**Hand-over note: handling arm for a small-parts assembly line**

The customer feeds and unloads assembly stations by hand and wants a small six-axis industrial arm to take over. It picks a part on one side, turns it and sets it down on the other. They and their sister plants would take 300 a year.

**Work**
- Payload 3 kg, tool included, with its centre of mass up to 80 mm ahead of the tool face.
- Reach 615 mm from the shoulder axis to the wrist centre.
- At least 290° of turn about the base.
- At least 200°/s on the three main axes and 280°/s on the three wrist axes.
- Repeatability ±0.05 mm.
- Two shifts, about 4,000 hours a year, with no more than one greasing in that time.

**Fitting in**
- It stands on a pedestal with four M10 holes on a 136 mm square. The base and its connectors, without mating plugs, must stay within the 320 × 220 mm top.
- Tool face to ISO 9409-1-31.5-4-M5.
- Two people lift it into place: 35 kg at most.
- Supply is 220 V single phase, with 1,200 W of drive power. The control cabinet stands apart.
- The tool needs two air lines at 6 bar and 24 V at 1.5 A, available on the forearm. The last short leads to the tool are the customer's.
- Racks stand close by, so nothing loose may hang outside the arm between pedestal and forearm.

**When things go wrong**
- If power fails, the loaded arm must stay where it is.
- It must still know its position after a two-week shutdown.
- Routine service is done with the arm bolted down.

The hall is dry and indoors, with no coolant and no washing down.

We build robots in short batches. There will be no permanent metal moulds or dies for this one, and each arm is put together by hand.

The designer's answer:

## What 3 kg at full stretch asks of each axis

The links are 320 mm from shoulder to elbow, then 284 mm along a forearm offset by 80 mm. Straightened, they reach 320 + √(284² + 80²) = 615 mm. The tool face is 75 mm beyond the wrist centre, so the load's centre lies 770 mm from the shoulder.

- Shoulder: 3 × 9.81 × 0.77 = 23 N m, plus about 50 N m for the arm itself (estimate), so about 73 N m.
- Elbow: 3 × 9.81 × 0.45 = 13 N m, plus about 12 N m of own weight.
- Bend and roll: 3 × 9.81 × 0.155 = 4.6 N m, or about 5 N m with the wrist.

## Where the cables go decides the joints

Nothing may hang outside, so every joint from the waist to the forearm needs a way past it for the harness.

| Choice | Taken | Weighed against it | Why that loses |
|---|---|---|---|
| Waist | Hollow reducer, motor beside it, belt | Motor in line on the axis | It fills the centre, where the cables must rise |
| Shoulder | Cup-type reducer, size 25, 87 N m | Hollow reducer, size 25 | Rated 67 N m, below the 73 needed |
| Tool rotation | Motor in the forearm, belt and mitre gears | 78 mm motor in line, ahead of the bend joint, whose 38 mm waist is too narrow for its 40 mm case | 3 × 9.81 × 0.233 = 6.9 N m on a 7.8 N m joint, before the motor's own weight |
| Housings | Sand castings | Milling from solid | The turret would start as a block of about 27 kg; the casting is under 3 kg |

The shoulder reducer has no way through for cables, so the upper arm has two sides. One carries the reducers and the elbow belt, the other the harness. A 72 mm square cross member joins them and houses the elbow motor.

The shoulder motor lies on its axis and ends 88 mm from the middle plane. The cable-side cover therefore stands out to 110 mm, against 85 mm on the drive side. That leaves 18 mm behind the motor for the harness to cross, over a nylon wear tape.

## Six drives checked against their loads

All reducers are strain wave units. "Motor gives" is motor torque × ratio × 0.7 efficiency.

| Axis | Motor | Ratio | Static need, N m | Rated, N m | Motor gives, N m | Speed, °/s | Motor, rpm |
|---|---|---|---|---|---|---|---|
| Waist | 400 W | 100 | acceleration only | 40 | 89 | 230 | 3,830 |
| Shoulder | 400 W | 100 | 73 | 87 | 89 | 230 | 3,830 |
| Elbow | 200 W | 100 | 25 | 40 | 45 | 250 | 4,170 |
| Roll | 100 W | 100 | 5 | 22 | 22 | 320 | 5,330 |
| Bend | 50 W | 80 | 5 | 7.8 | 9 | 320 | 4,270 |
| Twist | 50 W | 80 | none with a centred load | 5.4 | 9 | 420 | 5,600 |

The motors are rated at 3,000 rpm and may run to 6,000. Full speed is for short moves.

The waist reducer's crossed rollers see a tilting moment of about 200 N m with the arm accelerating (estimate), against 258 N m rated. A 100 × 125 × 13 ball bearing supports the far side of the shoulder, and a 60 × 78 × 10 one the far side of the elbow.

Every motor has a brake. At the shoulder it holds 1.3 × 100 = 130 N m against 73, and at the bend 0.32 × 80 = 26 N m against 5.

All belts run 1:1. The five belted motors sit on slotted plates, so each belt is tensioned by sliding its motor.

## Stopping a runaway arm

Axes 1 to 3 end on polyurethane blocks. At the waist, a 12 mm pin in the turret meets a 16 mm post, both 67 mm from the axis. They touch 12° short of half a turn, at ±168°, just outside the ±165° travel. The post rocks into one of two blocks set in the base. The shoulder has two blocks in the forward direction, because only about 2.5° remain there for stopping. Axes 4 to 6 have controller limits only.

## Pieces, materials and how they are made

| Pieces | Material | Process | What it asks of the shape |
|---|---|---|---|
| Base, rear box, turret, arm halves, elbow housing, forearm, covers | Aluminium A356 | Sand casting, then milling | 1.2° basic draft, 2 mm stock on main seats, heavy places fed or chilled |
| Wrist body | Aluminium 6061-T6 | Turning, milling | Round about axis 6 |
| Swing plate, motor flange, bearing cap, nose, cable pipe | Aluminium 6061-T6 | Turning, drilling | Fits on common axes |
| Pulleys | Aluminium 6061-T6 | Turning, grooves milled | One flange each, facing opposite ways in a pair |
| Elbow pivot, trunnion, gear shafts, tool flange | Steel C45 | Turning, grinding | Ground journals or seal track |
| Stop post | Steel C45 | Sawn bar, ends turned | Conical foot |
| Motor plates, sole plate, connector plate, bearing retainer | Steel DC01 | Laser | Flat |
| Bay guard, cable plate | Aluminium 5052-H32 | Laser, bending | Constant thickness |
| Cable sleeve, shoulder and elbow bushes | Acetal | Turning | Smooth bores |
| Gaskets | Foam | Laser | Steel rings set the squeeze |
| Name panels | ABS | Laser | Flat, glued on |
| Encoder board | FR4 | Etched, parts placed | Fits behind the connector plate |

Motors, reducers, bearings, belts, mitre gears, seals, buffers and connectors are bought.

## One harness from pedestal to forearm

The harness rises through a 25 mm sleeve in the waist reducer. It crosses the shoulder behind the motor, climbs the cable side, coils in the elbow housing and passes reducer 4 in a 16 mm pipe. The waist twists a free length of 460 mm by 165°, or 359° per metre.

The two air tubes lie against the shoulder motor, whose case may reach about 100 °C at rated torque (estimate). They are therefore soft PA12. Air ports and a tool socket sit on top of the forearm.

A 2.4 Ah cell keeps the encoder counts. At 1 mA it lasts 2,400 hours, or 100 days. Loops in the leads let the connector plate come back 100 mm once its four screws are out, so the cell is changed with the arm in place.

## Building upward from the base

1. Fit the waist reducer, stop and swing plate to the base, then the turret, then the waist motor from behind.
2. Fit the shoulder motor with its reducer, then the arm's drive side and the elbow motor.
3. Add the complete elbow, then the cable side. Only when it and the elbow pivot have centred on their bearings and are screwed tight are the dowel holes reamed through both halves.
4. Add the forearm and wrist, grease the gear room, and fit the last two motors.
5. Clip the plug housings onto the harness, which is laid link by link as the arm grows. Close the covers and zero each axis with a 3 mm key in its notches.

Two ports in the wrist's back renew the gear grease without removing anything else. The planned interval is 5,000 hours.

## Check against the customer's list

| Target | Verdict |
|---|---|
| 3 kg, 80 mm ahead of the face, at 615 mm | Met at standstill by calculation: shoulder about 73 of 87 N m; speeding up draws on its 157 N m peak |
| 290° about the base | Met: 330° |
| 200 and 280°/s | Met by ratio: at least 230 and 320°/s; heating at these speeds to be tested |
| ±0.05 mm | To be tested |
| One greasing in 4,000 h | Planned at 5,000 h; to be tested |
| Two shifts, 4,000 h a year | Not shown: reducer life to be worked out from the customer's cycle, the harness to be tested in twist |
| Within 320 × 220 mm | Size met: fixed base 281 × 176 mm; the turning collar above is Ø200. Place open: the connectors end 192 mm behind the middle of the bolt square, and centred holes leave only 160; the customer must say where the holes lie; if centred, the rear box must end 32 mm sooner |
| M10 on 136 mm; ISO tool face | Met |
| 35 kg | Met by estimate: 27 kg for an arm of this class; a piece-by-piece estimate gives 30, so weigh the first arm |
| 220 V, 1,200 W | Met on rated motor output: 2 × 400 + 200 + 100 + 2 × 50 W; short peaks draw more |
| Air at 6 bar, 24 V at 1.5 A | 24 V met: lead and socket 2 A. Air not settled: tube rated 7 bar at 100 °C, about what the motor's case may reach; measure that, and space the tubes off it if hotter |
| Nothing loose outside | Met as far as the forearm |
| Holds on power failure | Met by calculation; to be tested loaded |
| Position after two weeks | Met if the cell is changed every five months: one covers about 100 days without power in all, nights and weekends included |
| Service while bolted down | Met for cell and gear grease; retensioning the waist belt from behind to be tested |
| No permanent moulds or dies | Met: 12 × 300 = 3,600 castings a year suit sand moulds |

Trade-offs I accept:
- The harness is one piece, so replacing it means opening the whole arm.
- The two arm halves are a reamed pair and cannot be exchanged singly.

Also open before release:
- Several heavy places in the castings may hold shrinkage. The first ones are X-rayed at the base foot, the elbow's bearing seat, the arm's hub and the forearm's lower boss at the bend axis. Any cavity means a larger feeder or chill there.
- A full-speed hit on the shoulder's rear stop may put 120 MPa into one corner of the turret, against a yield of 165 (estimate). This needs a test; if the corner yields, it must be thickened.
- The shoulder's forward stop takes 40 J within 2.5°, on average 40 / 0.044 = 0.9 kN m. This tips the waist reducer, rated 258 N m. Its maker must confirm the static limit, or the blocks need more travel.

design.py (build123d, millimetres) builds the pieces and their assembly, and ends with product, the parts list, where each made piece names the folder of its shop programs. Its other words: bodies: what moves as one, the first standing still; joins: how the copies of a body hold; joints: a tree, each at 0 in the pose drawn; couples: gears, screws, belts and cables; cables: drawn only; order: each copy with the way it comes from, and how far; show: about six seconds of the product at work; stands: false if it is held, hung or bolted down; mounted: what a wall, door or bench holds; yearly: how many are made in a year; spec: the ratings, loads, sizes and flows of such a product; drives: what moves each axis; tools: tool points with their payload; tolerances: datums, sizes and fits that matter, by piece. Part 1 of 5:

FILE: design.py
"""Six-axis industrial arm, 3 kg payload, 615 mm reach from axis 2 to the wrist centre."""
import math
from collections import namedtuple
from functools import cache

from build123d import *


# ================================================================ sizes
# Axes. Each link is drawn in its own frame, with the drive side toward -y.
SHOULDER_X, SHOULDER_Z = 46, 345  # axis 2, from the middle of the foot
UPPER_ARM = 320  # axis 2 to axis 3
ELBOW_OFFSET = 80  # axis 3 to axis 4
FOREARM = 284  # axis 3 to the wrist centre, along axis 4
FLANGE_REACH = 75  # wrist centre to the tool flange
POSE = {"waist": 0, "shoulder": 12.5, "elbow": 2.5, "roll": -7, "bend": -18, "twist": 0}  # degrees from home
TRAVEL = {"waist": (-165, 165), "shoulder": (-110, 110), "elbow": (-70, 110), "roll": (-160, 160), "bend": (-120, 120), "twist": (-360, 360)}  # from home; axes 1 to 3 have stops just beyond, axes 4 to 6 only the controller's limits

WALL = 5  # of the cast links
DRAFT, POCKET_DRAFT = 1.2, 2  # degrees on cast faces
STOCK = 2  # left on cast faces that are machined
LEAD_IN = 0.5  # chamfer at the mouth of each fit
PLAY, TIGHT = 0.02, 0.01  # off the diameter of every pilot and sliding journal, and the grip of a small bearing's pressed ring
FLOAT = 0.5  # a reducer locates each axis, so its support bearing is held in the housing and floats on its journal
SEAT_GRIP, SEAT_BAND = 0.028, 0.011  # the seat of the elbow's bearing lies within N7
MARK = 3  # at zero, a key so wide drops into a pair of notches across each joint
GASKET_T, GASKET_FREE, GASKET_STOP = 1, 1.5, (4.3, 7)  # foam, squeezed by a third onto a steel ring at each screw

# Bought drives. A reducer's flange seats on z = 0 and its output looks up; a motor's shaft looks up from its flange.
Reducer = namedtuple("Reducer", "size od flange pcd screws m body depth out_z out_d out_pcd out_screws out_m bore in_d in_pcd in_z")
HOLLOW_25 = Reducer(25, 115, 9, 102, 12, 4, 90, 27.5, 21, 76, 57, 12, 4, 29, 42, 35.5, -33.5)
HOLLOW_17 = Reducer(17, 84, 7, 74, 12, 3, 64, 28.5, 20, 54, 40, 12, 3, 19, 32, 25.5, -35.5)
CUP_25 = Reducer(25, 110, 8, 100, 12, 4, 90, 22, 24, 76, 60, 16, 4, 0, 24, 0, -23.5)
CUP_20 = Reducer(20, 90, 7, 82, 12, 3, 72, 16, 24, 60, 46, 12, 4, 0, 20, 0, -16.5)
FLAT_14 = Reducer(14, 66, 6, 60, 8, 3, 52, 3.5, 19.5, 40, 30, 4, 4, 0, 14, 0, -4.5)
CUP_14 = FLAT_14._replace(depth=8, out_z=20.5, out_screws=8, in_z=-8.5)
OUTPUT_PROUD, OUTPUT_PILOT, OUTPUT_THREAD = 3, 2, 7.5  # an output stands proud, enters its link's recess, and is tapped so deep
INPUT_SCREWS, INPUT_THREAD = 6, 5.5
Shaft = namedtuple("Shaft", "d shoulder_d shoulder seat key key_high end_m washer")
SHAFT_14 = Shaft(14, 17, 6.5, 12.2, 5, 2.3, 5, (20, 1.2))
SHAFT_8 = Shaft(8, 10, 4, 7.7, 2, 1, 3, (12, 0.8))
# The motors are a short series for robots, ordered with their shafts cut to length.
Motor = namedtuple("Motor", "frame flange corner pilot pcd screws length brake encoder end_r rotor_d stack shaft plugs")  # plugs: across, behind the flange, and on which side
MOTOR_400 = Motor(60, 7, 16, 50, 70, 4, 102, 28, 18, 10, 34, 36, SHAFT_14, ((-7, 86, 1), (7, 86, 1)))
MOTOR_200 = Motor(60, 7, 16, 50, 70, 4, 86, 28, 18, 10, 34, 20, SHAFT_14, ((-7, 86, 0), (7, 86, 0)))
MOTOR_100 = Motor(40, 6, 13, 30, 46, 2, 88, 26, 16, 4, 20, 28, SHAFT_8._replace(shoulder=5), ((0, 34, 1), (0, 48, 1)))
MOTOR_50 = Motor(40, 6, 13, 30, 46, 2, 78, 26, 16, 4, 20, 18, SHAFT_8, ((0, 68, 1), (0, 68, -1)))
PLUG = (11, 9, 11)  # across, high, along the motor
Plate = namedtuple("Plate", "length width t slots_at notch motor")
PLATE_60 = Plate(66, 84, 4, (22, 36), None, MOTOR_400)
PLATE_40 = Plate(42, 64, 4, (13, 27), (11, 12), MOTOR_100)
SLOT, SLIDE = 4.5, 3  # width and play of the slots that tension a belt
Tooth = namedtuple("Tooth", "pitch cord back width high groove deep tip belt length flange")  # width and height of the belt's tooth; diameter, depth and tip radius of its groove
HTD_5M = Tooth(5, 0.57, 1.2, 3.05, 2.06, 3.2, 2.2, 0.5, 10, 12.5, 1)
HTD_3M = Tooth(3, 0.38, 0.8, 1.78, 1.17, 1.9, 1.3, 0.3, 6, 8, 0.8)
FLANK, TIP_STOCK = 6, 0.4  # degrees by which each flank of a groove opens; left on the diameter of a pulley's blank
Stage = namedtuple("Stage", "tooth teeth centres")  # both pulleys of a stage have the same number of teeth
STAGE_1, STAGE_3 = Stage(HTD_5M, 32, 80), Stage(HTD_5M, 20, 160)
STAGE_4, STAGE_5, STAGE_6 = Stage(HTD_3M, 40, 42), Stage(HTD_3M, 20, 78), Stage(HTD_3M, 20, 120)
HUB_1, HUB_4 = 4.5, 2  # from a hollow reducer's input to its pulley's teeth
SHOULDER_BEARING, ELBOW_BEARING = (100, 125, 13), (60, 78, 10)  # bore, outside, width
WRIST_BEARING, GEAR_BEARING = (25, 37, 7), (8, 16, 5)
BUFFER = (25, 30, 15, 2)  # length, width, thickness and corner of the polyurethane blocks that stop axes 2 and 3: squeezed by 6 one takes 40 J, the loaded arm at full speed, at 15 kN
WAIST_BUFFER = (35, *BUFFER[1:])  # those of axis 1 are squeezed end-on: one takes the loaded arm's 35 J at 6.7 kN, and 46 J with its upper edge squeezed by 40%
ANVIL_D = 80  # of the swellings inside the walls that carry or meet the buffers

# Base and rear box
FOOT_HALF, FOOT_T, FOOT_REAR = 88, 11, 80
FOOT_FRONT_HALF, FOOT_CORNER_X = 73, -42  # the front corners are cut back
FOOT_BOLTS, FOOT_SEAT = 136, 22  # square of the four M10 bolts, and the seat of each one's ISO 7089 washer
FOOT_DOWELS = (48, 78)
COLUMN_D, COLUMN_TOP = 166, 185
FOOT_BLEND, NECK_BLEND = 4, 6  # radii by which the column runs into foot and neck
BASE_WALL, DECK_T, SILL_T = 6, 10, 12
NECK_HALF, NECK_TOP, NECK_END = 56, 163, 120
HATCH, HATCH_SEAT, HATCH_DEEP = (68, 44, 108), (80, 53, 116), 5  # radius, half width and end of the opening in the sole
HATCH_SCREWS = [(x, s * y) for x, y in ((-63, 37), (0, 73), (88, 48.5)) for s in (1, -1)]
RAIL = (31.5, 41.5)  # the rails that carry motor 1
SOLE_TIE_X = 80
SHEET_T = 2
BOX_END, BOX_Z, BOX_BEVEL = 185, (2, 161), (6.5, 13)
BOX_WALL, BOX_BACK, BOX_GRIP, BOX_WINDOW = 4.5, 7, 12, (-36, 16, 36, 149)
BOX_SCREWS = [(y, z) for z in (22, 142) for y in (-44, 44)]
PLATE_SCREWS = [(y, z) for z in (52, 111) for y in (-43, 43)]
POWER_SOCKET, SIGNAL_SOCKET = (-17, 52, 27), (18, 52, 22)  # y, z and thread
AIR_INLETS, AIR_THREAD = [(-10, 24), (10, 24)], 8
EARTH_AT, BATTERY_Z = (28, 27), 80
BASE_EARTH_AT, EARTH_LUG, NECK_LUG = (42, 62), 14, 13  # y and z on the neck; width of a lug for an earth screw; depth of the lugs in the neck
BOARD, BOARD_Z, BOARD_HOLES, STANDOFF = (66, 48, 1.6), 123, (58, 40), 8
STOP_R, STOP_PIN, STOP_PIN_DEEP, STOP_PIN_GRIP = 67, (12, 40), 14, 0.03  # the stop of axis 1: a pin pressed into the turret meets a post in the deck
POST_D, POST_Z, POST_FOOT = 16, (77, 197), (11, 8)  # the post rocks on its conical foot, pinched between two buffers under the swing plate
POST_SLOT, SLOT_CORNER, WAIST_BUFFER_R = 19, 4.2, 65.5  # the buffers' slot follows the column's wall, 6.5 inside its skin; from the axis to the middle of a buffer
POST_WINDOW, POST_FLOOR = 38, 7  # length of the window for the post in the slot's floor, and thickness of that floor
POST_BOSS, POST_LEDGE = (20, 114), (52, 32, 14)  # inner face and width of the boss round the slot; inner face, width and thickness of the ledge under the post

# Turret
COLLAR_D, COLLAR_Z, COLLAR_SLOPE, SKIRT_D = 200, (186, 220), 5, 186
COLLAR_HOLES = (20, 208)  # spacing and height of two M3 holes in the rim, on the drive side
HEAD_FACE, HEAD_BOSS_D, HEAD_WALL = 44, 109, 12
TOWER_HALF, TOWER_EDGE = 38, 6
TOWER = [(72, 216, 12), (140, 252, -60), (SHOULDER_X, SHOULDER_Z, 58), (47, 376, 54), (-112, 360, -101), (-47, 245, 23), (-60, 216, 12)]  # x, z and radius round its side
BLEND = [(219, -92, 95, 92, 88), (223, -87, 92, 67, 58), (230, -80, 86, 50, 38), (239, -74, 83, 42, 16), (248, -69, 80, 39, 9), (257, -60, 76, 36, 7)]  # height, front, rear, half width, corner
TURRET_SEAT, TURRET_FLOOR, TURRET_PILOT = 213, 232, 94
TURRET_ANVILS = [(-64, 304), (110, 275)]  # where the forward buffers of axis 2 land, and behind the seat of its rear one
TURRET_LUG, LUG_RAMP = [(86.2, 271), (93.9, 294.7), (91, 312), (76, 258)], (-8, -14, 2.5)  # that seat runs out into the wall on ramps of 30 degrees
SWING_D, SWING_PCD, SWING_SPIGOT = 150, 126, 4
SWING_ANGLES, SWING_EARTH = (15, 43, 132), (36.5, 225)  # of the screws on either side, where the turret is deep; radius and angle of the earth screw
SLEEVE, SLEEVE_FLANGE, SLEEVE_PCD, SLEEVE_L = (25, 28), (46, 3), 38, 85
ADAPTER_D, ADAPTER_T, ADAPTER_PCD, ADAPTER_PILOT = 88, 8, 78, 56
RING_BORES, RING_CORD, RING_GROOVE = (58, 54), 1.5, (2, 1.15)  # O-rings to reducer and motor; width and depth of their grooves
SPIGOT_BORE, SPIGOT_SHOULDER = 92, 106

# Upper arm
ARM_INNER, ARM_RIM, ARM_OUTER = 46, 63, 85  # from the middle plane: inner face, cover seat, cover face
COVER_FACE, COVER_SINK = {-1: ARM_OUTER, 1: 110}, {-1: 8, 1: 9}  # the far cover is deeper, for the harness to cross axis 2 behind the motor
ARM_WEB, ARM_SEAT, ARM_PAD = 54.5, 47, 53  # pocket floor, seats inside and outside
ARM_R = (72, 57)  # at the shoulder and at the elbow
ARM_WAIST = (751, 185, -700)  # the hollow rear edge
COVER_BEVEL, COVER_LAND, COVER_WALL, COVER_GRIP = 30, 2, 3.5, 4
COVER_SCREWS = [(-58, 50), (53, 50), (-48, 275), (44, 275)]
BRIDGE_X, BRIDGE_SIZE, BRIDGE_R = 2, 72, 20  # the cross member round motor 3
BRIDGE_END_T, BRIDGE_HOLE, BRIDGE_SCREWS, BRIDGE_DOWELS = 12, 44, 50, 57
ARM_HUB = (120, 94)  # diameters of the dome over reducer 2
ARM_POCKETS = [[(-51, 76, 12), (41, 76, 12), (36, 108, 12), (-49, 108, 12)], [(-44, 212, 12), (33, 212, 12), (35, 252, 12), (-42, 252, 12)]]
CABLE_POCKET = [(-50, 80, 12), (40, 80, 12), (751, 185, -705.5), (0, UPPER_ARM, 51.5)]
LUG_R = 3  # the cast lugs of the stops, each with its corners and the y of its end
FORWARD_LUG = ([(-16, 122.8), (-3.8, 101), (16, 124)], 32)
REAR_LUG = ([(34, 83.1), (52.5, 84.1), (33, 140), (28, 132)], 32)
ELBOW_STOP_LUGS = [([(13, 230.1), (-8.1, 243.5), (-24, 236), (-16, 218), (2, 218)], 2), ([(-23, 259.2), (-31.2, 235.5), (-22, 226), (-9, 238)], 2)]
ARM_TIES, ARM_EARTH_AT = [(-2, 120), (-2, 200)], (-42, 160)
SLIDE_TAPE, SLIDE_TAPE_Z = (80, 50, 0.5), 18  # lines the cable cover where the harness sweeps over it
DOWEL_PILOT, DOWEL_DEEP = 5, 8.5  # the hole that guides the drill through both halves, and how far it is reamed in the cross member
RETAINER_D, RETAINER_PCD = (110, 142), 134  # clamps and covers the support bearing of axis 2
PIVOT_PILOT, PIVOT_FLANGE, PIVOT_PCD, PIVOT_BORE = 64, (87, 3), 78, 53
PIVOT_PLAY = 0.4  # the pivot centres itself in its bearing before its screws are tightened
BUSH_WALL, BUSH_LIP, BUSH_END, BARB_L = 1.5, (8, 2), 32, 3  # the cable bushes
PANEL_AT, PANEL_SIZE, PANEL_T = (-5, 205), (168, 42), 0.5

# Elbow housing
ELBOW_HALF, ELBOW_FRONT, ELBOW_BARREL_D, ELBOW_FRONT_T = 44, -97, 122, 10
ELBOW = [(0, 0, 52), (18, 80, 50), (18, 105, 50), (-54, 156, 7), (-66, 128, 7), (-58, 42, 7)]  # x, z and radius round its side
ELBOW_LUGS = [(-86, 12, 146), (-76, 12, 150)]  # x, diameter and top; the first carries the zero mark of axis 4
BARREL_FLARE = [(ELBOW_BARREL_D - 2, -82), (136, -66), (136, -55)]  # diameter and x of the blend from the barrel's top into the front slope
ELBOW_ANVIL = (89, 30)
CAP_ANGLE, CAP_FROM = 35, 82  # the rear cover's seat: slant and distance from axis 3
CAP_SCREWS, CAP_GRIP, CAP_WALL = [(u, y) for u in (28, 112) for y in (-38, 38)], 5, 4.5
SHELF_Z, SHELF_END, SHELF_HALF, SHELF_STEP, SHELF_NOTCH, SHELF_TIE_X = 92, 23, 21, 12, 21, 16  # the cable plate under motor 4
PIPE, PIPE_L, PIPE_PILOT = (16, 18), 83, (33, 5)  # bore and outside, length under the flange, and the pilot that centres it in the forearm
PIPE_FLANGE, PIPE_FLATS, PIPE_TURN = (48, 3), 45, 15  # the flats let the flange pass the fork

# Forearm, from the wrist centre toward the elbow
DRUM_D, DRUM_X, DRUM_BORE = 104, (146, 186), 92
DRUM_FLOOR_D = 72  # so far the floor is milled, where it runs 1 from the housing of reducer 4
FORK_GAP, FORK_RIM, FORK_OUTER = 37.5, 44, 61.5
FORK = [(0, 0, 42), (66, -17, 30), (139, -40, 7), (139, 40, 7), (66, 17, 30)]  # x, z and radius round its side
CROWN = 3.5  # of the forearm's top and bottom
SIDE_FACE = [(-4, 0, 27), (66, -12, 20), (137, -28, 5), (137, 28, 5), (66, 12, 20)]  # flat of the side covers
SIDE_WALL, SIDE_GRIP = 3.8, 3
SIDE_SCREWS = [(14, 37), (14, -37), (133, 41), (133, -41)]
FORK_BOSS_D, FORK_BOSS_Y, FORK_SEAT, FORK_ROOM = 73, 23, 37.5, 2.5  # the wrist clears the fork's cast faces by FORK_ROOM at least
BAY_HALF, BAY_X, BAY_HIGH, DECK_X = 31, (52, 158), 44, 70  # the motor bay
LEDGE, WINDOW, BELT_FLOOR = (55, -34, 143, 34), (56, -21.5, 142, 21.5), 41.5
PLUG_NOTCH, FINGER_NOTCH, NOTCH_HIGH, FOREARM_EARTH_AT = 14, 24, 31, (137.5, -26.5)  # at a motor's flange and at its tail
GUARD, GUARD_T, GUARD_SCREWS = [(54, 14), (DECK_X - 0.5, 35), (DECK_X - 0.5, 48)], 1, (21, 43)
SOCKET_X, PORT_X, OUTLET_SEAT, TOOL_SOCKET, TOOL_SOCKET_HIGH = 104, (84, 124), 52, 16, 11
ZERO_LUG, SIDE_POCKET = (166, 12, 57), (162, 8, 22, 48.5)  # x, diameter, top; x, width, length, floor

# Wrist
NOSE_D, NOSE_X, NOSE_STEP = 70, (46, 69), (64, 3)
WRIST_HALF, WRIST_REAR, WRIST_CORNER, WRIST_ROOM, WRIST_FLOOR = FORK_SEAT - CUP_14.out_z + OUTPUT_PILOT, 27, 10, 38, 13
GEAR_TEETH, GEAR_MODULE, GEAR_FACE, GEAR_BORE, GEAR_HUB, GEAR_BACK, GEAR_SCREW = 20, 1, 4.5, 6, 16, 17, 14.5  # mitre gears
GEAR_NOSE, GEAR_BEARINGS, GEAR_SPACER = 7, (21, 32.5), 4  # along a gear shaft from the wrist centre
TRUNNION_FLANGE, TRUNNION_PCD, TRUNNION_JOURNAL, TRUNNION_END = (51, 3), 45, 28, 40.5
TRUNNION_NOSE, TRUNNION_RECESS, KEY_NOTCH = 14, 30, 4  # where its pilot ends, the hollow round the gear's hub, and the notch for the set screw's key
GEAR_SEAL, GEAR_SEAL_Z = (8, 14, 3), 17.5  # keeps the gears' grease from the belt of axis 6
TRUNNION_RING, TRUNNION_GROOVE = (36, 1), (36.5, 17.2, 18.6)  # bore and cord of the O-ring on the pilot; diameter and ends of its groove
GREASE_PORTS, GREASE_M, PLUG_RING = [(-10, 0), (10, 0)], 5, (5.2, 9, 1)  # inlet and outlet in the wrist's back, and the copper ring under each one's screw
CIRCLIP_GROOVE, CIRCLIP = (16.8, 1.1), (13.5, 1, 3)  # groove of DIN 472, 16 x 1; bore, thickness and gap of the snap ring in it, which has no lugs
NOSE_SEAL = (45, 52, 4)
TOOL_RIM, TOOL_RIM_L, TOOL_RECESS, TOOL_PCD, TOOL_M = 40, 5, (20, 5), 31.5, 5  # ISO 9409-1-31.5-4-M5
FLANGE_PIN, TOOL_PIN_DEEP = (TOOL_M, 8), 6  # the tool's pin hole runs through, and its far end takes a dowel of reducer 6
TRUNK_SIZE, ROLL_LEADS, BUNDLE_D = (26, 8.5), (3.5, 7), 12  # width and height of the harness in its ties and of the leads of motor 4; the bundle to the wrist

# Small bought parts
GAP = 0.3  # between the moving parts of a bought unit
CAP_HEAD, BUTTON_HEAD = "ISO4762", "ISO7380"
HEADS = {CAP_HEAD: {3: (5.5, 3, 2.5), 4: (7, 4, 3), 5: (8.5, 5, 4), 6: (10, 6, 5)}, BUTTON_HEAD: {3: (5.7, 1.65, 2), 4: (7.6, 2.2, 2.5), 5: (9.5, 2.75, 3), 6: (10.5, 3.3, 4)}}  # diameter, height, key
WASHER, DOWEL, SET_SCREW, CELL = (4.3, 9, 0.8), (6, 14), (3, 5), (14.3, 50.3)
TIE_STRAP, TIE_HEAD, TIE_EYE = (3.6, 1.2), (4.6, 8.8, 6.4), (4.4, 1.8)  # width and thickness; length, width and height; hole and thickness
CELL_SIZE = (CELL[0], CELL[0])
EARTH_WASHER = (4.3, 8, 1)
CLINCH_SHANK, CLINCH_BODY, EARTH_STUD, LOCK_NUT = (5.4, 0.9), (7.9, 2), (4, 10), (7, 3.2, 5)
SOCKET_SHANK, SOCKET_FRONT, NUT_T, AIR_TUBE, TERMINAL = 12, 5, 4, 4, (8.5, 0.8, 16, 5.5, 8)  # terminal: ring, thickness, and height, diameter and offset of its barrel
TOOL_SOCKET_FLANGE, TOOL_SOCKET_TAIL, TOOL_SOCKET_MATE, CAP_THREAD = (20, 4), 15, (12, 9, 8.4), 7
PIPE_BUSH_LIP, PIPE_BUSH_L, PIPE_GUARD = (21, 2), 10, (15.5, 21, 5, 2)  # guard: bore, outside, grip and lip

# ================================================================ helpers
X, Y, Z = Vector(1, 0, 0), Vector(0, 1, 0), Vector(0, 0, 1)
UP = (Align.CENTER, Align.CENTER, Align.MIN)
PITCH = {3: 0.5, 4: 0.7, 5: 0.8, 6: 1, 8: 1.25, 12: 1, 16: 1.5, 22: 1.5, 27: 1.5}  # from M12 up, the fine threads of panel sockets
CLEAR = {3: 3.4, 4: 4.5, 5: 5.5, 6: 6.6, 10: 11}

# A set of round features: points lie in the face, way points out of it. Kinds: drill, ream, tap (blind), thread (tapped through),
# pocket (milled), bore (a fit, with a lead-in), spot (a seat; its points lie in the floor and depth reaches up) and mark (a notch from one point to the other).
Holes = namedtuple("Holes", "note kind points way d depth")


def slope(length, angle=DRAFT):
    return length * math.tan(math.radians(angle))


def seat(at, way, toward=None):
    """A place with its z along way and its x along toward."""
    return Plane(at, x_dir=toward, z_dir=way).location


def spots(place, points, z=0):
    return [(place * Pos(x, y, z)).position for x, y in points]


def ring(n, pcd, start=0):
    return [polar(pcd / 2, start + 360 * k / n) for k in range(n)]


def polar(r, angle):
    return r * math.cos(math.radians(angle)), r * math.sin(math.radians(angle))


def corners(x, y):
    return [(x, y), (-x, y), (-x, -y), (x, -y)]


def on_x(x, points):
    return [Vector(x, y, z) for y, z in points]


def on_y(y, points):
    return [Vector(x, y, z) for x, z in points]


def on_z(z, points):
    return [Vector(x, y, z) for x, y in points]


def side(y):
    """The plane at y, with sketch coordinates x and z."""
    return Plane.XZ.offset(-y)


def polygon(points):
    return Face(Wire.make_polygon(points))


def disc(d, at=(0, 0)):
    return Face(Wire.make_circle(d / 2, Plane(Vector(at), z_dir=Z)))


def wrap(circles, inset=0):
    """The outline that runs anticlockwise round circles (x, y, r) on their tangents; a negative r is a hollow."""
    circles = [(Vector(x, y), r - inset) for x, y, r in circles]
    normals, edges = [], []
    for (a, ra), (b, rb) in zip(circles, circles[1:] + circles[:1]):
        heading = math.atan2((b - a).Y, (b - a).X) + math.asin((ra - rb) / (b - a).length)
        normals.append(Vector(math.sin(heading), -math.cos(heading)))
    for k, (centre, r) in enumerate(circles):
        before, after, (following, r_next) = normals[k - 1], normals[k], circles[(k + 1) % len(circles)]
        edges.append(Edge.make_tangent_arc(centre + before * r, Z.cross(before), centre + after * r))
        edges.append(Edge.make_line(centre + after * r, following + after * r_next))
    return Face(Wire(edges))


def oblong(x0, y0, x1, y1, r):
    return wrap([(x0 + r, y0 + r, r), (x1 - r, y0 + r, r), (x1 - r, y1 - r, r), (x0 + r, y1 - r, r)])


def square(size, r, at=(0, 0)):
    return oblong(at[0] - size / 2, at[1] - size / 2, at[0] + size / 2, at[1] + size / 2, r)


def push(face, way, amount, taper=0, mode=Mode.ADD):
    """Extrudes a placed face along way."""
    return extrude(face if face.normal_at().dot(way) > 0 else -face, amount, taper=taper, mode=mode)


def slab(face, y0, y1, taper=0, mode=Mode.ADD):
    """Extrudes a side view from y0 to y1."""
    return push(side(y0) * face, Y if y1 > y0 else -Y, abs(y1 - y0), taper, mode)


def block(xs, ys, zs, mode=Mode.ADD):
    (x0, x1), (y0, y1), (z0, z1) = sorted(xs), sorted(ys), sorted(zs)
    return add(Solid.make_box(x1 - x0, y1 - y0, z1 - z0, Plane((x0, y0, z0))), mode=mode)


def rod(d, start, end, mode=Mode.ADD):
    start, end = Vector(start), Vector(end)
    return add(Solid.make_cylinder(d / 2, (end - start).length, Plane(start, z_dir=end - start)), mode=mode)


def spun(profile, at=(0, 0, 0), way=Z):
    """The solid that a profile of (diameter, height) sweeps about an axis through at."""
    return Solid.revolve(seat(at, way) * (Plane.XZ * polygon([(d / 2, z) for d, z in profile])), 360, Axis(at, way))


def turned(profile, at=(0, 0, 0), way=Z, mode=Mode.ADD):
    return add(spun(profile, at, way), mode=mode)


def tube_profile(bore, outside, length):
    return [(bore, 0), (outside, 0), (outside, length), (bore, length)]


def eased(profile, *marked, size=LEAD_IN):
    """A profile of (diameter, height) with a chamfer at each marked corner."""
    out = []
    for k, (d, z) in enumerate(profile):
        if k not in marked:
            out.append((d, z))
            continue
        for d_next, z_next in (profile[k - 1], profile[(k + 1) % len(profile)]):
            share = size / math.hypot((d_next - d) / 2, z_next - z)
            out.append((d + (d_next - d) * share, z + (z_next - z) * share))
    return out


def machine(features):
    """Cuts sets of holes into the part that is being built."""
    for h in features:
        if h.kind == "mark":
            start, end = h.points
            push(seat(start, h.way, end - start) * wrap([(0, 0, h.d / 2), ((end - start).length, 0, h.d / 2)]), -h.way, h.depth, mode=Mode.SUBTRACT)
            continue
        wall = [(h.d, 0), (h.d, -h.depth), (0, -h.depth)]
        if h.kind == "tap":
            core, end = h.d - PITCH[h.d], h.depth + 2.5 * PITCH[h.d]
            wall = [*wall[:2], (core, -h.depth), (core, -end), (0, -end - slope(core / 2, 20))]
        elif h.kind in ("bore", "ream"):
            wall = [(h.d + 2 * LEAD_IN, 0), (h.d, -LEAD_IN), *wall[1:]]
        elif h.kind == "spot":
            wall = [(h.d, h.depth), (h.d, 0), (0, 0)]
        add([spun([(0, wall[0][1]), *wall], p, h.way) for p in h.points], mode=Mode.SUBTRACT)


def zero_mark(axis, ends, way, depth=MARK):
    return Holes(f"zero mark of axis {axis}", "mark", ends, way, MARK, depth)


def lug_outline(points):
    return wrap([(x, z, LUG_R) for x, z in points])


def buffer_seat(start, end, root, y):
    """The place of a buffer at y, on the drafted side of a lug between two of its corners; the lug stands on root."""
    start, end = on_y(y, [start, end])
    along = (end - start).normalized()
    out = Y.cross(along)
    return seat((start + end) / 2 + out * (LUG_R - slope(y - root)), out + Y * slope(1), along)


# ================================================================ places of the drives, each in the frame of its link
ORIGIN = [(0, 0)]
AXIS_2, AXIS_3 = (SHOULDER_X, SHOULDER_Z), (0, UPPER_ARM)
BRIDGE_AT = (BRIDGE_X, UPPER_ARM - math.sqrt(STAGE_3.centres**2 - BRIDGE_X**2))
REDUCER_1 = seat((0, 0, COLUMN_TOP), Z, X)
REDUCER_2, OUTPUT_2 = seat((SHOULDER_X, -HEAD_FACE, SHOULDER_Z), -Y, X), seat((0, -HEAD_FACE, 0), -Y, X)
REDUCER_3, OUTPUT_3 = seat((0, -ARM_SEAT, UPPER_ARM), Y, X), seat((0, -ARM_SEAT, 0), Y, X)
REDUCER_4, OUTPUT_4 = seat((ELBOW_FRONT, 0, ELBOW_OFFSET), -X, Z), seat((FOREARM + ELBOW_FRONT, 0, 0), -X, Z) * Rot(0, 0, PIPE_TURN)
REDUCER_5 = seat((0, -FORK_SEAT, 0), Y, X) * Rot(0, 0, 22.5)
NOSE_SEAT = seat((-NOSE_X[0], 0, 0), -X, Z)
REDUCER_6 = NOSE_SEAT * Rot(0, 0, 22.5)
ADAPTER = REDUCER_2 * Pos(0, 0, -CUP_25.depth) * Rot(180, 0, 0)

# A belt's frame lies in its middle plane on the driven shaft, with x toward the motor and z along the motor's shaft.
BELT_1 = seat((0, 0, COLUMN_TOP + HOLLOW_25.in_z - HUB_1 - HTD_5M.length / 2), Z, X)
BELT_3 = seat((0, -ARM_SEAT + CUP_20.in_z - HTD_5M.length / 2, UPPER_ARM), -Y, Vector(BRIDGE_X, 0, BRIDGE_AT[1] - UPPER_ARM))
BELT_4 = seat((ELBOW_FRONT - HOLLOW_17.in_z + HUB_4 + HTD_3M.length / 2, 0, ELBOW_OFFSET), -X, Z)
BELT_5 = seat((0, -FORK_SEAT + CUP_14.in_z - HTD_3M.length / 2, 0), -Y, X)
BELT_6 = seat((0, FORK_SEAT + SHAFT_8.shoulder + HTD_3M.length / 2, 0), Y, X)


def motor_place(belt, stage, shaft):
    return belt * Pos(stage.centres, 0, -stage.tooth.length / 2 - shaft.shoulder)


MOTOR_1, MOTOR_4 = motor_place(BELT_1, STAGE_1, SHAFT_14), motor_place(BELT_4, STAGE_4, MOTOR_100.shaft)
MOTOR_5, MOTOR_6 = motor_place(BELT_5, STAGE_5, SHAFT_8), motor_place(BELT_6, STAGE_6, SHAFT_8)
INPUT_2 = REDUCER_2 * Rot(0, 0, 90)
MOTOR_2 = INPUT_2 * Pos(0, 0, -CUP_25.depth - ADAPTER_T)
ROTOR_3 = motor_place(BELT_3, STAGE_3, SHAFT_14)
MOTOR_3 = seat(ROTOR_3.position, -Y, -Z)
LEDGE_1, LEDGE_3, LEDGE_4 = MOTOR_1.position.Z + PLATE_60.t, MOTOR_3.position.Y, MOTOR_4.position.X - PLATE_40.t
WRIST_LEDGE = {-1: MOTOR_5.position.Y, 1: MOTOR_6.position.Y}
CROSS_SHAFT, PINION_SHAFT = seat((0, 0, 0), Y, -X), seat((0, 0, 0), -X, Y)
CAP_WAY = Vector(math.cos(math.radians(CAP_ANGLE)), 0, math.sin(math.radians(CAP_ANGLE)))
CAP_SEAT = seat(CAP_WAY * CAP_FROM, CAP_WAY, CAP_WAY.cross(Y))
CAP = CAP_SEAT * Pos(0, 0, GASKET_T)


def flange_points(place, unit, z=0):
    return spots(place, ring(unit.screws, unit.pcd), z)


def output_points(place, unit, above=0):
    return spots(place, ring(unit.out_screws, unit.out_pcd), unit.out_z + above)


def slot_points(place, plate, z=0):
    return spots(place, corners(*plate.slots_at), z)


def motor_holes(motor):
    return ring(motor.screws, motor.pcd, 45)


LINK_T = 7  # of each wall that is bolted to an output
SWING_RING, FLANGE_14 = [polar(SWING_PCD / 2, s * angle) for angle in SWING_ANGLES for s in (1, -1)], ring(FLAT_14.screws, FLAT_14.pcd, 22.5)


# ================================================================ base
def on_column(edges, low, high):
    """The edges that lie on the column and end between two heights."""
    return [e for e in edges if low < e.bounding_box().max.Z < high and all(abs(math.hypot((e @ t).X, (e @ t).Y) - COLUMN_D / 2) < 0.01 for t in (0, 0.5, 1))]


@cache
def base_skin():
    with BuildPart() as skin:
        with BuildSketch() as foot:
            lean = slope(FOOT_FRONT_HALF) / 2
            half = [(lean - FOOT_HALF, FOOT_FRONT_HALF), (FOOT_CORNER_X, FOOT_HALF), (FOOT_REAR, FOOT_HALF), (FOOT_REAR + slope(FOOT_HALF), 0)]
            add(polygon([(-FOOT_HALF - lean, 0), *[(x, -y) for x, y in half], *half[2::-1]]))
            fillet([v for v in foot.vertices() if abs(v.Y) > 1], 6)
        extrude(amount=2 * FOOT_T)
        roof = polygon([(-FOOT_HALF, FOOT_T), (0, FOOT_T + slope(FOOT_HALF)), (FOOT_HALF, FOOT_T), (FOOT_HALF, 3 * FOOT_T), (-FOOT_HALF, 3 * FOOT_T)])
        extrude(Plane.YZ * roof, 2 * FOOT_HALF, both=True, mode=Mode.SUBTRACT)
        Cylinder(COLUMN_D / 2, COLUMN_TOP, align=UP)
        with BuildSketch(Plane.YZ) as neck:
            add(polygon([(-NECK_HALF, 0), (NECK_HALF, 0), (NECK_HALF, NECK_TOP), (0, NECK_TOP + slope(NECK_HALF)), (-NECK_HALF, NECK_TOP)]))
            fillet([v for v in neck.vertices() if abs(v.X) > 1 and v.Y > 1], 3)
        extrude(amount=NECK_END)
        fillet(on_column(skin.edges(), 2 * FOOT_T, COLUMN_TOP - 1), NECK_BLEND)
        fillet(on_column(skin.edges(), FOOT_T, 2 * FOOT_T), FOOT_BLEND)
    return skin.part


def hatch(radius, half, end):
    """The keyhole outline of the opening in the sole."""
    with BuildSketch() as outline:
        Circle(radius)
        add(oblong(0, -half, end, half, 9))
        fillet([v for v in outline.vertices() if abs(abs(v.Y) - half) < 0.01 and v.X < radius], 10)
    return outline.face()


@cache
def base_room(past=1):
    """The hollow of the base."""
    half, top = NECK_HALF - BASE_WALL, NECK_TOP - BASE_WALL
    with BuildPart() as room:
        rod(COLUMN_D - 2 * BASE_WALL, Z * SILL_T, Z * (COLUMN_TOP - DECK_T))
        fillet(room.edges().filter_by(GeomType.CIRCLE), 4)
        push(Plane.YZ * oblong(-half, SILL_T, half, top, 4), X, NECK_END + past)
        push(Plane.XY.offset(-past) * hatch(*HATCH), Z, SILL_T + past + 1)
        block((-COLUMN_D, -POST_BOSS[0]), (-POST_BOSS[1] / 2, POST_BOSS[1] / 2), (BOSS_UNDER, COLUMN_TOP), Mode.SUBTRACT)  # boss round the stop
        block((-COLUMN_D, -POST_LEDGE[0]), (-POST_LEDGE[1] / 2, POST_LEDGE[1] / 2), (LEDGE_TOP - POST_LEDGE[2], LEDGE_TOP), Mode.SUBTRACT)
        rod(HOLLOW_25.body - 2 * STOCK, Z * BOSS_UNDER, Z * (COLUMN_TOP + past))
        for s in (1, -1):
            block((RAIL_FROM, NECK_END + past), (s * RAIL[0], s * RAIL[1]), (LEDGE_1 - STOCK, LEDGE_1 + 15), Mode.SUBTRACT)  # rail of motor 1
            block((RAIL_FROM, NECK_END + past), (s * RAIL[0], s * COLUMN_D), (LEDGE_1 + 3, LEDGE_1 + 15), Mode.SUBTRACT)
            block((NECK_END - NECK_LUG, NECK_END + past), (s * 37, s * half), (SILL_T, BOX_SCREWS[0][1] + 7), Mode.SUBTRACT)  # lug for the box
            block((NECK_END - 5, NECK_END + past), (s * RAIL[1], s * half), (LEDGE_1 + 15, top), Mode.SUBTRACT)  # land for the gasket under the box's bevel
        y, z = BASE_EARTH_AT
        block((NECK_END - NECK_LUG, NECK_END + past), (y - EARTH_LUG / 2, half), (z - EARTH_LUG / 2, z + EARTH_LUG / 2), Mode.SUBTRACT)
    return room.part


def stop_slot(ends):
    """The part of the ring round axis 1 in which the stop post moves that lies within the outline ends."""
    with BuildSketch() as slot:
        Circle(STOP_R + POST_SLOT / 2)
        Circle(STOP_R - POST_SLOT / 2, mode=Mode.SUBTRACT)
        add(ends, mode=Mode.INTERSECT)
        fillet(slot.vertices(), SLOT_CORNER)
    return slot.face()


RAIL_FROM = STAGE_1.centres - 28
SLOT_FLOOR, LEDGE_TOP = COLUMN_TOP - WAIST_BUFFER[1], POST_Z[0] + POST_FOOT[1]
BOSS_UNDER = SLOT_FLOOR - POST_FLOOR
BUFFER_SINE = ((POST_D + WAIST_BUFFER[0]) / 2 - GAP) / STOP_R  # each buffer stands so far round from the post that it pinches it
BUFFER_ANGLE = math.degrees(math.asin(BUFFER_SINE))
STOP_SLOT = stop_slot(Pos(WAIST_BUFFER[0] / 2 / BUFFER_SINE, 0) * polygon([(0, 0), *[polar(COLUMN_D, 180 + s * BUFFER_ANGLE) for s in (-1, 1)]]))  # its ends are square to the buffers
STOP_WINDOW = stop_slot(oblong(-COLUMN_D, -POST_WINDOW / 2, 0, POST_WINDOW / 2, 1))
BASE_HOLES = [
    Holes("seat of reducer 1", "bore", on_z(COLUMN_TOP, ORIGIN), Z, HOLLOW_25.body, COLUMN_TOP - BOSS_UNDER + STOCK),
    Holes("screws of reducer 1", "tap", flange_points(REDUCER_1, HOLLOW_25), Z, HOLLOW_25.m, DECK_T + 3),
    Holes("way in for the turret's screws", "drill", on_z(COLUMN_TOP, SWING_RING[:4]), Z, 10, DECK_T),
    Holes("way in beside the stop", "drill", on_z(COLUMN_TOP, SWING_RING[4:]), Z, 10, COLUMN_TOP - BOSS_UNDER),
    Holes("foot of the stop post", "pocket", on_z(LEDGE_TOP, [(-STOP_R, 0)]), Z, POST_D + 0.5, POST_FOOT[1]),
    zero_mark(1, on_z(COLUMN_TOP, [(0, COLUMN_D / 2 + MARK), (0, COLUMN_D / 2 - 6)]), Z),
    Holes("seats of the foot bolts", "spot", on_z(FOOT_T - 1, corners(FOOT_BOLTS / 2, FOOT_BOLTS / 2)), Z, FOOT_SEAT, 3),
    Holes("foot bolts", "drill", on_z(0, corners(FOOT_BOLTS / 2, FOOT_BOLTS / 2)), -Z, CLEAR[10], FOOT_T),
    Holes("foot dowels", "ream", on_z(0, [(FOOT_DOWELS[0], s * FOOT_DOWELS[1]) for s in (1, -1)]), -Z, 6, 6.5),
    Holes("screws of the sole plate", "tap", on_z(HATCH_DEEP, HATCH_SCREWS), -Z, 4, 9),
    Holes("screws of the box and the earth lead", "tap", on_x(NECK_END, [*BOX_SCREWS, BASE_EARTH_AT]), X, 4, 9),
]
BASE_DEEP_HOLES = [Holes("plate of motor 1", "tap", slot_points(MOTOR_1, PLATE_60, PLATE_60.t), -Z, 4, 9)]


def make_base():
    with BuildPart() as base:
        add(base_skin())
        add(base_room(), mode=Mode.SUBTRACT)
        push(hatch(*HATCH_SEAT), Z, HATCH_DEEP, mode=Mode.SUBTRACT)
        for s in (1, -1):
            block((RAIL_FROM, NECK_END), (s * RAIL[0], s * RAIL[1]), (LEDGE_1 - STOCK, LEDGE_1), Mode.SUBTRACT)
        for outline, floor in ((STOP_SLOT, SLOT_FLOOR), (STOP_WINDOW, BOSS_UNDER)):
            push(Plane.XY.offset(floor) * outline, Z, COLUMN_TOP - floor, mode=Mode.SUBTRACT)
        machine(BASE_HOLES + BASE_DEEP_HOLES)
    return base.part


BOX_START = NECK_END + GASKET_T


def box_section(inset=0, r=3):
    """Outline of the rear box in y and z."""
    (low, high), half, (under, over) = BOX_Z, NECK_HALF - inset, [b - 0.6 * inset for b in BOX_BEVEL]
    right = [(half - under, low + inset), (half, low + inset + under), (half, high - inset - over), (half - over, high - inset)]
    outline = polygon(right + [(-y, z) for y, z in right[::-1]])
    return outline.fillet_2d(r, outline.vertices())


@cache
def box_casting():
    floor = BOX_END - BOX_BACK
    with BuildPart() as room:
        push(Plane.YZ.offset(BOX_START) * box_section(BOX_WALL, 5), X, floor - BOX_START, DRAFT + 0.3)
        fillet(room.faces().sort_by(Axis.X)[-1].edges(), 2.5)
        for y, z in BOX_SCREWS:  # ribs round the deep screw holes
            low, high = (-10, z + 9) if z < BOX_Z[1] / 2 else (z - 9, BOX_Z[1] + 10)
            inner, outer = y - math.copysign(8, y), math.copysign(NECK_HALF + 10, y)
            push(Plane.YZ.offset(floor) * oblong(min(inner, outer), low, max(inner, outer), high, 8), -X, floor - BOX_START, DRAFT + 0.3, Mode.SUBTRACT)
    with BuildPart() as box:
        push(Plane.YZ.offset(BOX_START) * box_section(), X, BOX_END - BOX_START, DRAFT)
        add(room.part, mode=Mode.SUBTRACT)
    return box.part


BOX_HOLES = [
    Holes("heads of the box screws", "pocket", on_x(BOX_END, BOX_SCREWS), X, 8, BOX_END - BOX_START - BOX_GRIP),
    Holes("box screws", "drill", on_x(BOX_START, BOX_SCREWS), -X, CLEAR[4], BOX_GRIP),
    Holes("screws of the connector plate", "thread", on_x(BOX_END, PLATE_SCREWS), X, 4, BOX_BACK),
]


def box_window():
    return oblong(*BOX_WINDOW, 6.5)


def make_rear_box():
    with BuildPart() as box:
        add(box_casting())
        push(Plane.YZ.offset(BOX_END) * box_window(), -X, BOX_BACK, mode=Mode.SUBTRACT)
        machine(BOX_HOLES)
    return box.part


def make_box_gasket():
    with BuildPart() as gasket:
        with BuildSketch():
            add(box_section(0.5))
            add(oblong(-NECK_HALF + 7, BOX_SCREWS[0][1] + 7, NECK_HALF - 7, BOX_SCREWS[-1][1] - 7, 3), mode=Mode.SUBTRACT)
            add(oblong(-36, SILL_T, 36, NECK_TOP - 9, 3), mode=Mode.SUBTRACT)
            with Locations(*BOX_SCREWS):
                Circle(GASKET_STOP[1] / 2, mode=Mode.SUBTRACT)
        extrude(amount=GASKET_FREE)
    return gasket.part


BOARD_POSTS = [(y, BOARD_Z + z) for y, z in corners(BOARD_HOLES[0] / 2, BOARD_HOLES[1] / 2)]


def tie_reach(size):
    """From a cable tie's screw to the middle of its bundle."""
    return size[0] / 2 + TIE_HEAD[0] + TIE_EYE[0]


def tie_lift(size):
    """From the face under a cable tie to the middle of its bundle."""
    return (size[1] + TIE_STRAP[1] + TIE_HEAD[2]) / 2


def clinch_hole(z, at, way=Z):
    return Holes("clinch nut", "drill", on_z(z, [at]), way, CLINCH_SHANK[0], SHEET_T)


BATTERY_SCREW = (0, BATTERY_Z + tie_reach(CELL_SIZE))
CONNECTOR_HOLES = [clinch_hole(SHEET_T, BATTERY_SCREW), Holes("earth stud", "drill", on_z(SHEET_T, [EARTH_AT]), Z, EARTH_STUD[0], SHEET_T)]


def make_connector_plate():
    with BuildPart() as plate:
        with BuildSketch():
            add(box_section(4))
            for y, z, thread in (POWER_SOCKET, SIGNAL_SOCKET, *[(*at, AIR_THREAD) for at in AIR_INLETS]):
                add(disc(thread + 0.3, (y, z)), mode=Mode.SUBTRACT)
            for points, m in ((PLATE_SCREWS, 4), (BOARD_POSTS, 3)):
                with Locations(*points):
                    Circle(CLEAR[m] / 2, mode=Mode.SUBTRACT)
        extrude(amount=SHEET_T)
        machine(CONNECTOR_HOLES)
    return plate.part


SOLE_HOLES = [clinch_hole(SHEET_T, (SOLE_TIE_X, -tie_reach(TRUNK_SIZE)))]


def make_sole_plate():
    with BuildPart() as plate:
        with BuildSketch():
            add(hatch(*[size - 0.5 for size in HATCH_SEAT]))
            with Locations(*HATCH_SCREWS):
                Circle(CLEAR[4] / 2, mode=Mode.SUBTRACT)
        extrude(amount=SHEET_T)
        machine(SOLE_HOLES)
    return plate.part


def make_encoder_board():  # battery and encoder junction
    with BuildPart() as board:
        with BuildSketch():
            Rectangle(*BOARD[:2])
            with GridLocations(*BOARD_HOLES, 2, 2):
                Circle(1.6, mode=Mode.SUBTRACT)
        extrude(amount=BOARD[2])
    return board.part


# ================================================================ turret
@cache
def tower(wall=0):
    """The tower; with a wall, the room inside it."""
    half = TOWER_HALF - wall
    with BuildPart() as body:
        for y in (half, -half):
            slab(wrap(TOWER, wall), 0, y, DRAFT)
        fillet([e for e in body.edges() if abs(abs(e.center().Y) - half) < 0.01], TOWER_EDGE - wall / 2)
    return body.part


def blend():
    """Runs the tower out into the collar."""
    sections = []
    for z, front, rear, half, r in BLEND:
        crown, y = slope(half - r, DRAFT + 0.3), half - r
        plan = [(rear - r - crown, -y), (rear - r, 0), (rear - r - crown, y), (front + r + crown, y), (front + r, 0), (front + r + crown, -y)]
        sections.append(Plane.XY.offset(z) * wrap([(*at, r) for at in plan]))
    with BuildPart() as body:
        loft(sections)
    return body.part


SPIGOT_END = ARM_INNER + SHOULDER_BEARING[2]

@cache
def turret_skin():
    with BuildPart() as skin:
        turned([(0, COLLAR_Z[0]), (COLLAR_D, COLLAR_Z[0]), (COLLAR_D, COLLAR_Z[1]), (0, COLLAR_Z[1] + slope(COLLAR_D / 2, COLLAR_SLOPE))])
        fillet(skin.edges().filter_by(GeomType.CIRCLE).sort_by(Axis.Z)[-1], 2)
        add(blend())
        add(tower())
        slab(lug_outline(TURRET_LUG), 0, BUFFER[1] + 1, DRAFT)
        extrude(side(0) * lug_outline(TURRET_LUG), Vector(LUG_RAMP).length, dir=LUG_RAMP)
        slab(disc(HEAD_BOSS_D + 2 * slope(HEAD_WALL), AXIS_2), HEAD_WALL - HEAD_FACE, -HEAD_FACE, DRAFT)
        slab(disc(SPIGOT_SHOULDER + 2 * slope(SPIGOT_END - BUSH_END), AXIS_2), BUSH_END, SPIGOT_END, DRAFT)
    return skin.part


@cache
def turret_room(past=1):
    with BuildPart() as room:
        add(tower(WALL))
        block((-COLLAR_D, COLLAR_D), (-COLLAR_D, COLLAR_D), (0, TURRET_FLOOR), Mode.SUBTRACT)
        for anvil in TURRET_ANVILS:
            slab(disc(ANVIL_D, anvil), -TOWER_HALF, TOWER_HALF, mode=Mode.SUBTRACT)
        for s in (1, -1):  # thick walls round both bores
            slab(disc(HEAD_BOSS_D + 12, AXIS_2), s * (HEAD_FACE - HEAD_WALL), s * HEAD_FACE, mode=Mode.SUBTRACT)
        slab(disc(CUP_25.body - 2 * STOCK, AXIS_2), -HEAD_FACE - past, SPIGOT_END + past)
        rod(TURRET_PILOT - 2 * STOCK, Z * COLLAR_Z[0], Z * (TURRET_FLOOR - 4))
        push(Plane.XY.offset(TURRET_FLOOR - 4) * square(64, 20), Z, 8)
        rod(SKIRT_D - 2 * STOCK, Z * (COLLAR_Z[0] - past), Z * (TURRET_SEAT - STOCK))
    return room.part


TURRET_HOLES = [
    Holes("seat of the swing plate", "pocket", on_z(COLLAR_Z[0], ORIGIN), -Z, SKIRT_D, TURRET_SEAT - COLLAR_Z[0]),
    Holes("pilot of the swing plate", "bore", on_z(TURRET_SEAT, ORIGIN), -Z, TURRET_PILOT, SWING_SPIGOT + 2),
    Holes("swing plate", "tap", on_z(TURRET_SEAT, SWING_RING), -Z, 5, 12.5),
    Holes("stop pin of axis 1", "ream", on_z(TURRET_SEAT, [(STOP_R, 0)]), -Z, STOP_PIN[0] - STOP_PIN_GRIP, STOP_PIN_DEEP),
    zero_mark(1, on_z(COLLAR_Z[0], [(0, COLLAR_D / 2 + MARK), (0, SKIRT_D / 2 - MARK)]), -Z),
    zero_mark(2, on_y(TOWER_HALF + 1, [(SHOULDER_X, SHOULDER_Z - ARM_R[0] - drop) for drop in (0, 10)]), Y, 2.5),
    Holes("holes in the collar", "thread", on_y(-COLLAR_D / 2, [(s * COLLAR_HOLES[0] / 2, COLLAR_HOLES[1]) for s in (1, -1)]), -Y, 3, (COLLAR_D - SKIRT_D) / 2 + 1),
    Holes("seat of reducer 2", "bore", on_y(-HEAD_FACE, [AXIS_2]), -Y, CUP_25.body, HEAD_WALL),
    Holes("screws of reducer 2", "thread", flange_points(REDUCER_2, CUP_25), -Y, CUP_25.m, HEAD_WALL + 1),
    Holes("seat of the cable bush", "bore", on_y(SPIGOT_END, [AXIS_2]), Y, SPIGOT_BORE, SPIGOT_END - BUSH_END),
]


def make_turret():
    journal, length = SHOULDER_BEARING[0] - PLAY, SHOULDER_BEARING[2] + FLOAT
    with BuildPart() as turret:
        add(turret_skin())
        add(turret_room(), mode=Mode.SUBTRACT)
        waste = [(journal, 0), (journal + 12, 0), (journal + 12, length), (journal - 2 * LEAD_IN, length), (journal, length - LEAD_IN)]
        turned(waste, on_y(ARM_INNER - FLOAT, [AXIS_2])[0], Y, Mode.SUBTRACT)  # journal of the support bearing
        machine(TURRET_HOLES)
    return turret.part


# The swing plate joins the output of reducer 1 to the turret. z = 0 is its lower face.
SWING_T = OUTPUT_PILOT + LINK_T
SWING_PLATE = eased([(SLEEVE[1] + 0.2, OUTPUT_PILOT), (HOLLOW_25.out_d, OUTPUT_PILOT), (HOLLOW_25.out_d, 0), (SWING_D, 0), (SWING_D, SWING_T), (TURRET_PILOT - PLAY, SWING_T),
                     (TURRET_PILOT - PLAY, SWING_T + SWING_SPIGOT), (TURRET_PILOT - 12, SWING_T + SWING_SPIGOT), (TURRET_PILOT - 12, SWING_T), (SLEEVE[1] + 0.2, SWING_T)], 2, 6, 9)
SWING_HOLES = [
    Holes("output of reducer 1", "drill", on_z(SWING_T, ring(HOLLOW_25.out_screws, HOLLOW_25.out_pcd)), Z, CLEAR[4], LINK_T),
    Holes("turret", "drill", on_z(SWING_T, SWING_RING), Z, CLEAR[5], SWING_T),
    Holes("cable sleeve", "thread", on_z(SWING_T, ring(3, SLEEVE_PCD)), Z, 3, LINK_T),
    Holes("stop pin, which also clocks the turret", "ream", on_z(SWING_T, [(STOP_R, 0)]), Z, STOP_PIN[0] + 0.1, SWING_T),
    Holes("earth screw", "thread", on_z(SWING_T, [polar(*SWING_EARTH)]), Z, 4, SWING_T),
]


def lathe_piece(profile, holes=()):
    with BuildPart() as piece:
        with BuildSketch(Plane.XZ):
            add(polygon([(d / 2, z) for d, z in profile]))
        revolve(axis=Axis.Z)
        machine(holes)
    return piece.part


def make_swing_plate():
    return lathe_piece(SWING_PLATE, SWING_HOLES)


# The stop pin meets it 3 degrees past either end of the range, and tips it into a buffer: at full speed by 7 degrees, with 5.4 kN.
POST_L = POST_Z[1] - POST_Z[0]
STOP_POST = eased([(0, 0), (POST_FOOT[0], 0), (POST_D, POST_FOOT[1]), (POST_D, POST_L), (0, POST_L)], 3)


def make_stop_post():
    return lathe_piece(STOP_POST)


# Lines the spinning bore of reducer 1
CABLE_SLEEVE = eased([(SLEEVE[0], -SLEEVE_L), (SLEEVE[1], -SLEEVE_L), (SLEEVE[1], 0), (SLEEVE_FLANGE[0], 0), SLEEVE_FLANGE, (SLEEVE[0], SLEEVE_FLANGE[1])], 0, 1, 5)
SLEEVE_HOLES = [Holes("screws", "drill", on_z(SLEEVE_FLANGE[1], ring(3, SLEEVE_PCD)), Z, CLEAR[3], SLEEVE_FLANGE[1])]


def make_cable_sleeve():
    return lathe_piece(CABLE_SLEEVE, SLEEVE_HOLES)


# Joins motor 2 to its reducer
MOTOR_FLANGE = eased([(MOTOR_400.pilot, -2), (ADAPTER_PILOT - PLAY, -2), (ADAPTER_PILOT - PLAY, 0), (ADAPTER_D, 0), (ADAPTER_D, ADAPTER_T), (MOTOR_400.pilot, ADAPTER_T)], 1, 4, 5)
MOTOR_FLANGE_HOLES = [
    Holes("reducer", "drill", on_z(0, ring(4, ADAPTER_PCD)), -Z, CLEAR[4], ADAPTER_T),
    Holes("motor", "thread", on_z(0, motor_holes(MOTOR_400)), -Z, 4, ADAPTER_T),
]


def make_motor_flange():
    width, depth = RING_GROOVE
    with BuildPart() as flange:
        add(lathe_piece(MOTOR_FLANGE, MOTOR_FLANGE_HOLES))
        for bore, z in zip(RING_BORES, (0, ADAPTER_T - depth)):
            turned(tube_profile(bore + RING_CORD - width, bore + RING_CORD + width, depth), Z * z, mode=Mode.SUBTRACT)
    return flange.part


def bush_profile(seat_d, length, catch):
    """A cable bush, whose barb snaps behind its seat."""
    bore, outside, barb, lip, end = seat_d - 2 * BUSH_WALL, seat_d - PLAY, seat_d + 2 * catch, seat_d + BUSH_LIP[0], -length - BARB_L
    return eased([(bore, end), (seat_d - 0.6, end), (barb, -length - 0.8), (barb, -length), (outside, -length), (outside, 0), (lip, 0), (lip, BUSH_LIP[1]), (bore, BUSH_LIP[1])], 0, 8)


SHOULDER_BUSH = bush_profile(SPIGOT_BORE, SPIGOT_END - BUSH_END + 0.8, 0.65)  # its barb lies behind a cast face
ELBOW_BUSH = bush_profile(PIVOT_BORE, ARM_PAD + PIVOT_FLANGE[1] - ELBOW_HALF + ELBOW_BEARING[2] + 0.2, 0.45)


def make_shoulder_bush():
    return lathe_piece(SHOULDER_BUSH)


def make_elbow_bush():
    return lathe_piece(ELBOW_BUSH)


# ================================================================ upper arm
def arm_outline(inset=0):
    return wrap([(0, 0, ARM_R[0]), ARM_WAIST, (0, UPPER_ARM, ARM_R[1])], inset)


def screw_lug(x, z, r=6.5, reach=9):
    """Outline of the boss round a cover screw, run into the nearest rim."""
    return oblong(x - (reach if x < 0 else r), z - r, x + (r if x < 0 else reach), z + r, r - 1)


def arm_plate(s):
    """The plate of one side; s is the sign of its y."""
    with BuildPart() as plate:
        slab(arm_outline(), s * ARM_RIM, s * ARM_INNER, DRAFT)
        fillet(plate.faces().sort_by(Axis.Y)[0 if s > 0 else -1].edges(), 2)
    return plate.part


HUB_FACE = HEAD_FACE + CUP_25.out_z + LINK_T
HUB_ROOM = [(CUP_25.od + 4, HEAD_FACE + CUP_25.flange + 5.5), (CUP_25.body + 3, HEAD_FACE + CUP_25.out_z - OUTPUT_PILOT)]  # diameter and floor
MOTOR_3_SEAT = oblong(BRIDGE_X - 44, BRIDGE_AT[1] - 36, BRIDGE_X + 44, BRIDGE_AT[1] + 36, 6.5)


def bridge_room(past=1):
    with BuildPart() as room:
        slab(square(BRIDGE_SIZE - 9, 4, BRIDGE_AT), -ARM_RIM - past, LEDGE_3 + MOTOR_200.flange + 1.5)
        slab(square(BRIDGE_SIZE - 9, 9, BRIDGE_AT), -ARM_RIM, LEDGE_3 + MOTOR_200.flange + 5.5)  # the heads of the motor's screws
        slab(square(BRIDGE_SIZE - 9, BRIDGE_R - 6, BRIDGE_AT), -ARM_RIM, ARM_SEAT - BRIDGE_END_T)
        slab(disc(BRIDGE_HOLE, BRIDGE_AT), 0, ARM_SEAT + past)
    return room.part


@cache
def drive_side_skin():
    with BuildPart() as arm:
        add(arm_plate(-1))
        for pocket in ARM_POCKETS:
            slab(wrap(pocket), -ARM_RIM, -ARM_WEB, POCKET_DRAFT, Mode.SUBTRACT)
        grow = slope(ARM_INNER + ARM_SEAT)
        slab(square(BRIDGE_SIZE + 2 * grow, BRIDGE_R + grow, BRIDGE_AT), -ARM_INNER, ARM_SEAT, DRAFT)
        for points, end in (FORWARD_LUG, REAR_LUG, *ELBOW_STOP_LUGS):
            slab(lug_outline(points), -ARM_INNER, end, DRAFT)
        turned([(0, ARM_RIM), (ARM_HUB[0], ARM_RIM), (ARM_HUB[0], ARM_RIM + STOCK), (ARM_HUB[1], HUB_FACE), (0, HUB_FACE)], way=-Y)
        slab(disc(CUP_20.body - 2 * STOCK, AXIS_3), -ARM_INNER, -ARM_RIM, POCKET_DRAFT, Mode.SUBTRACT)  # cast hole
        floor = ARM_INNER
        for d, deep in HUB_ROOM:  # cast recess, with stock
            slab(disc(d - 2 * STOCK), -floor, STOCK - deep, POCKET_DRAFT, Mode.SUBTRACT)
            floor = deep - STOCK
    return arm.part


def cover_threads(s):
    return Holes("cover screws", "tap", on_y(s * ARM_RIM, COVER_SCREWS), s * Y, 4, 8)


BRIDGE_RING = [(BRIDGE_AT[0] + x, BRIDGE_AT[1] + z) for x, z in corners(BRIDGE_SCREWS / 2, BRIDGE_SCREWS / 2)]
BRIDGE_PINS = [(BRIDGE_AT[0] + s * BRIDGE_DOWELS / 2, BRIDGE_AT[1]) for s in (1, -1)]
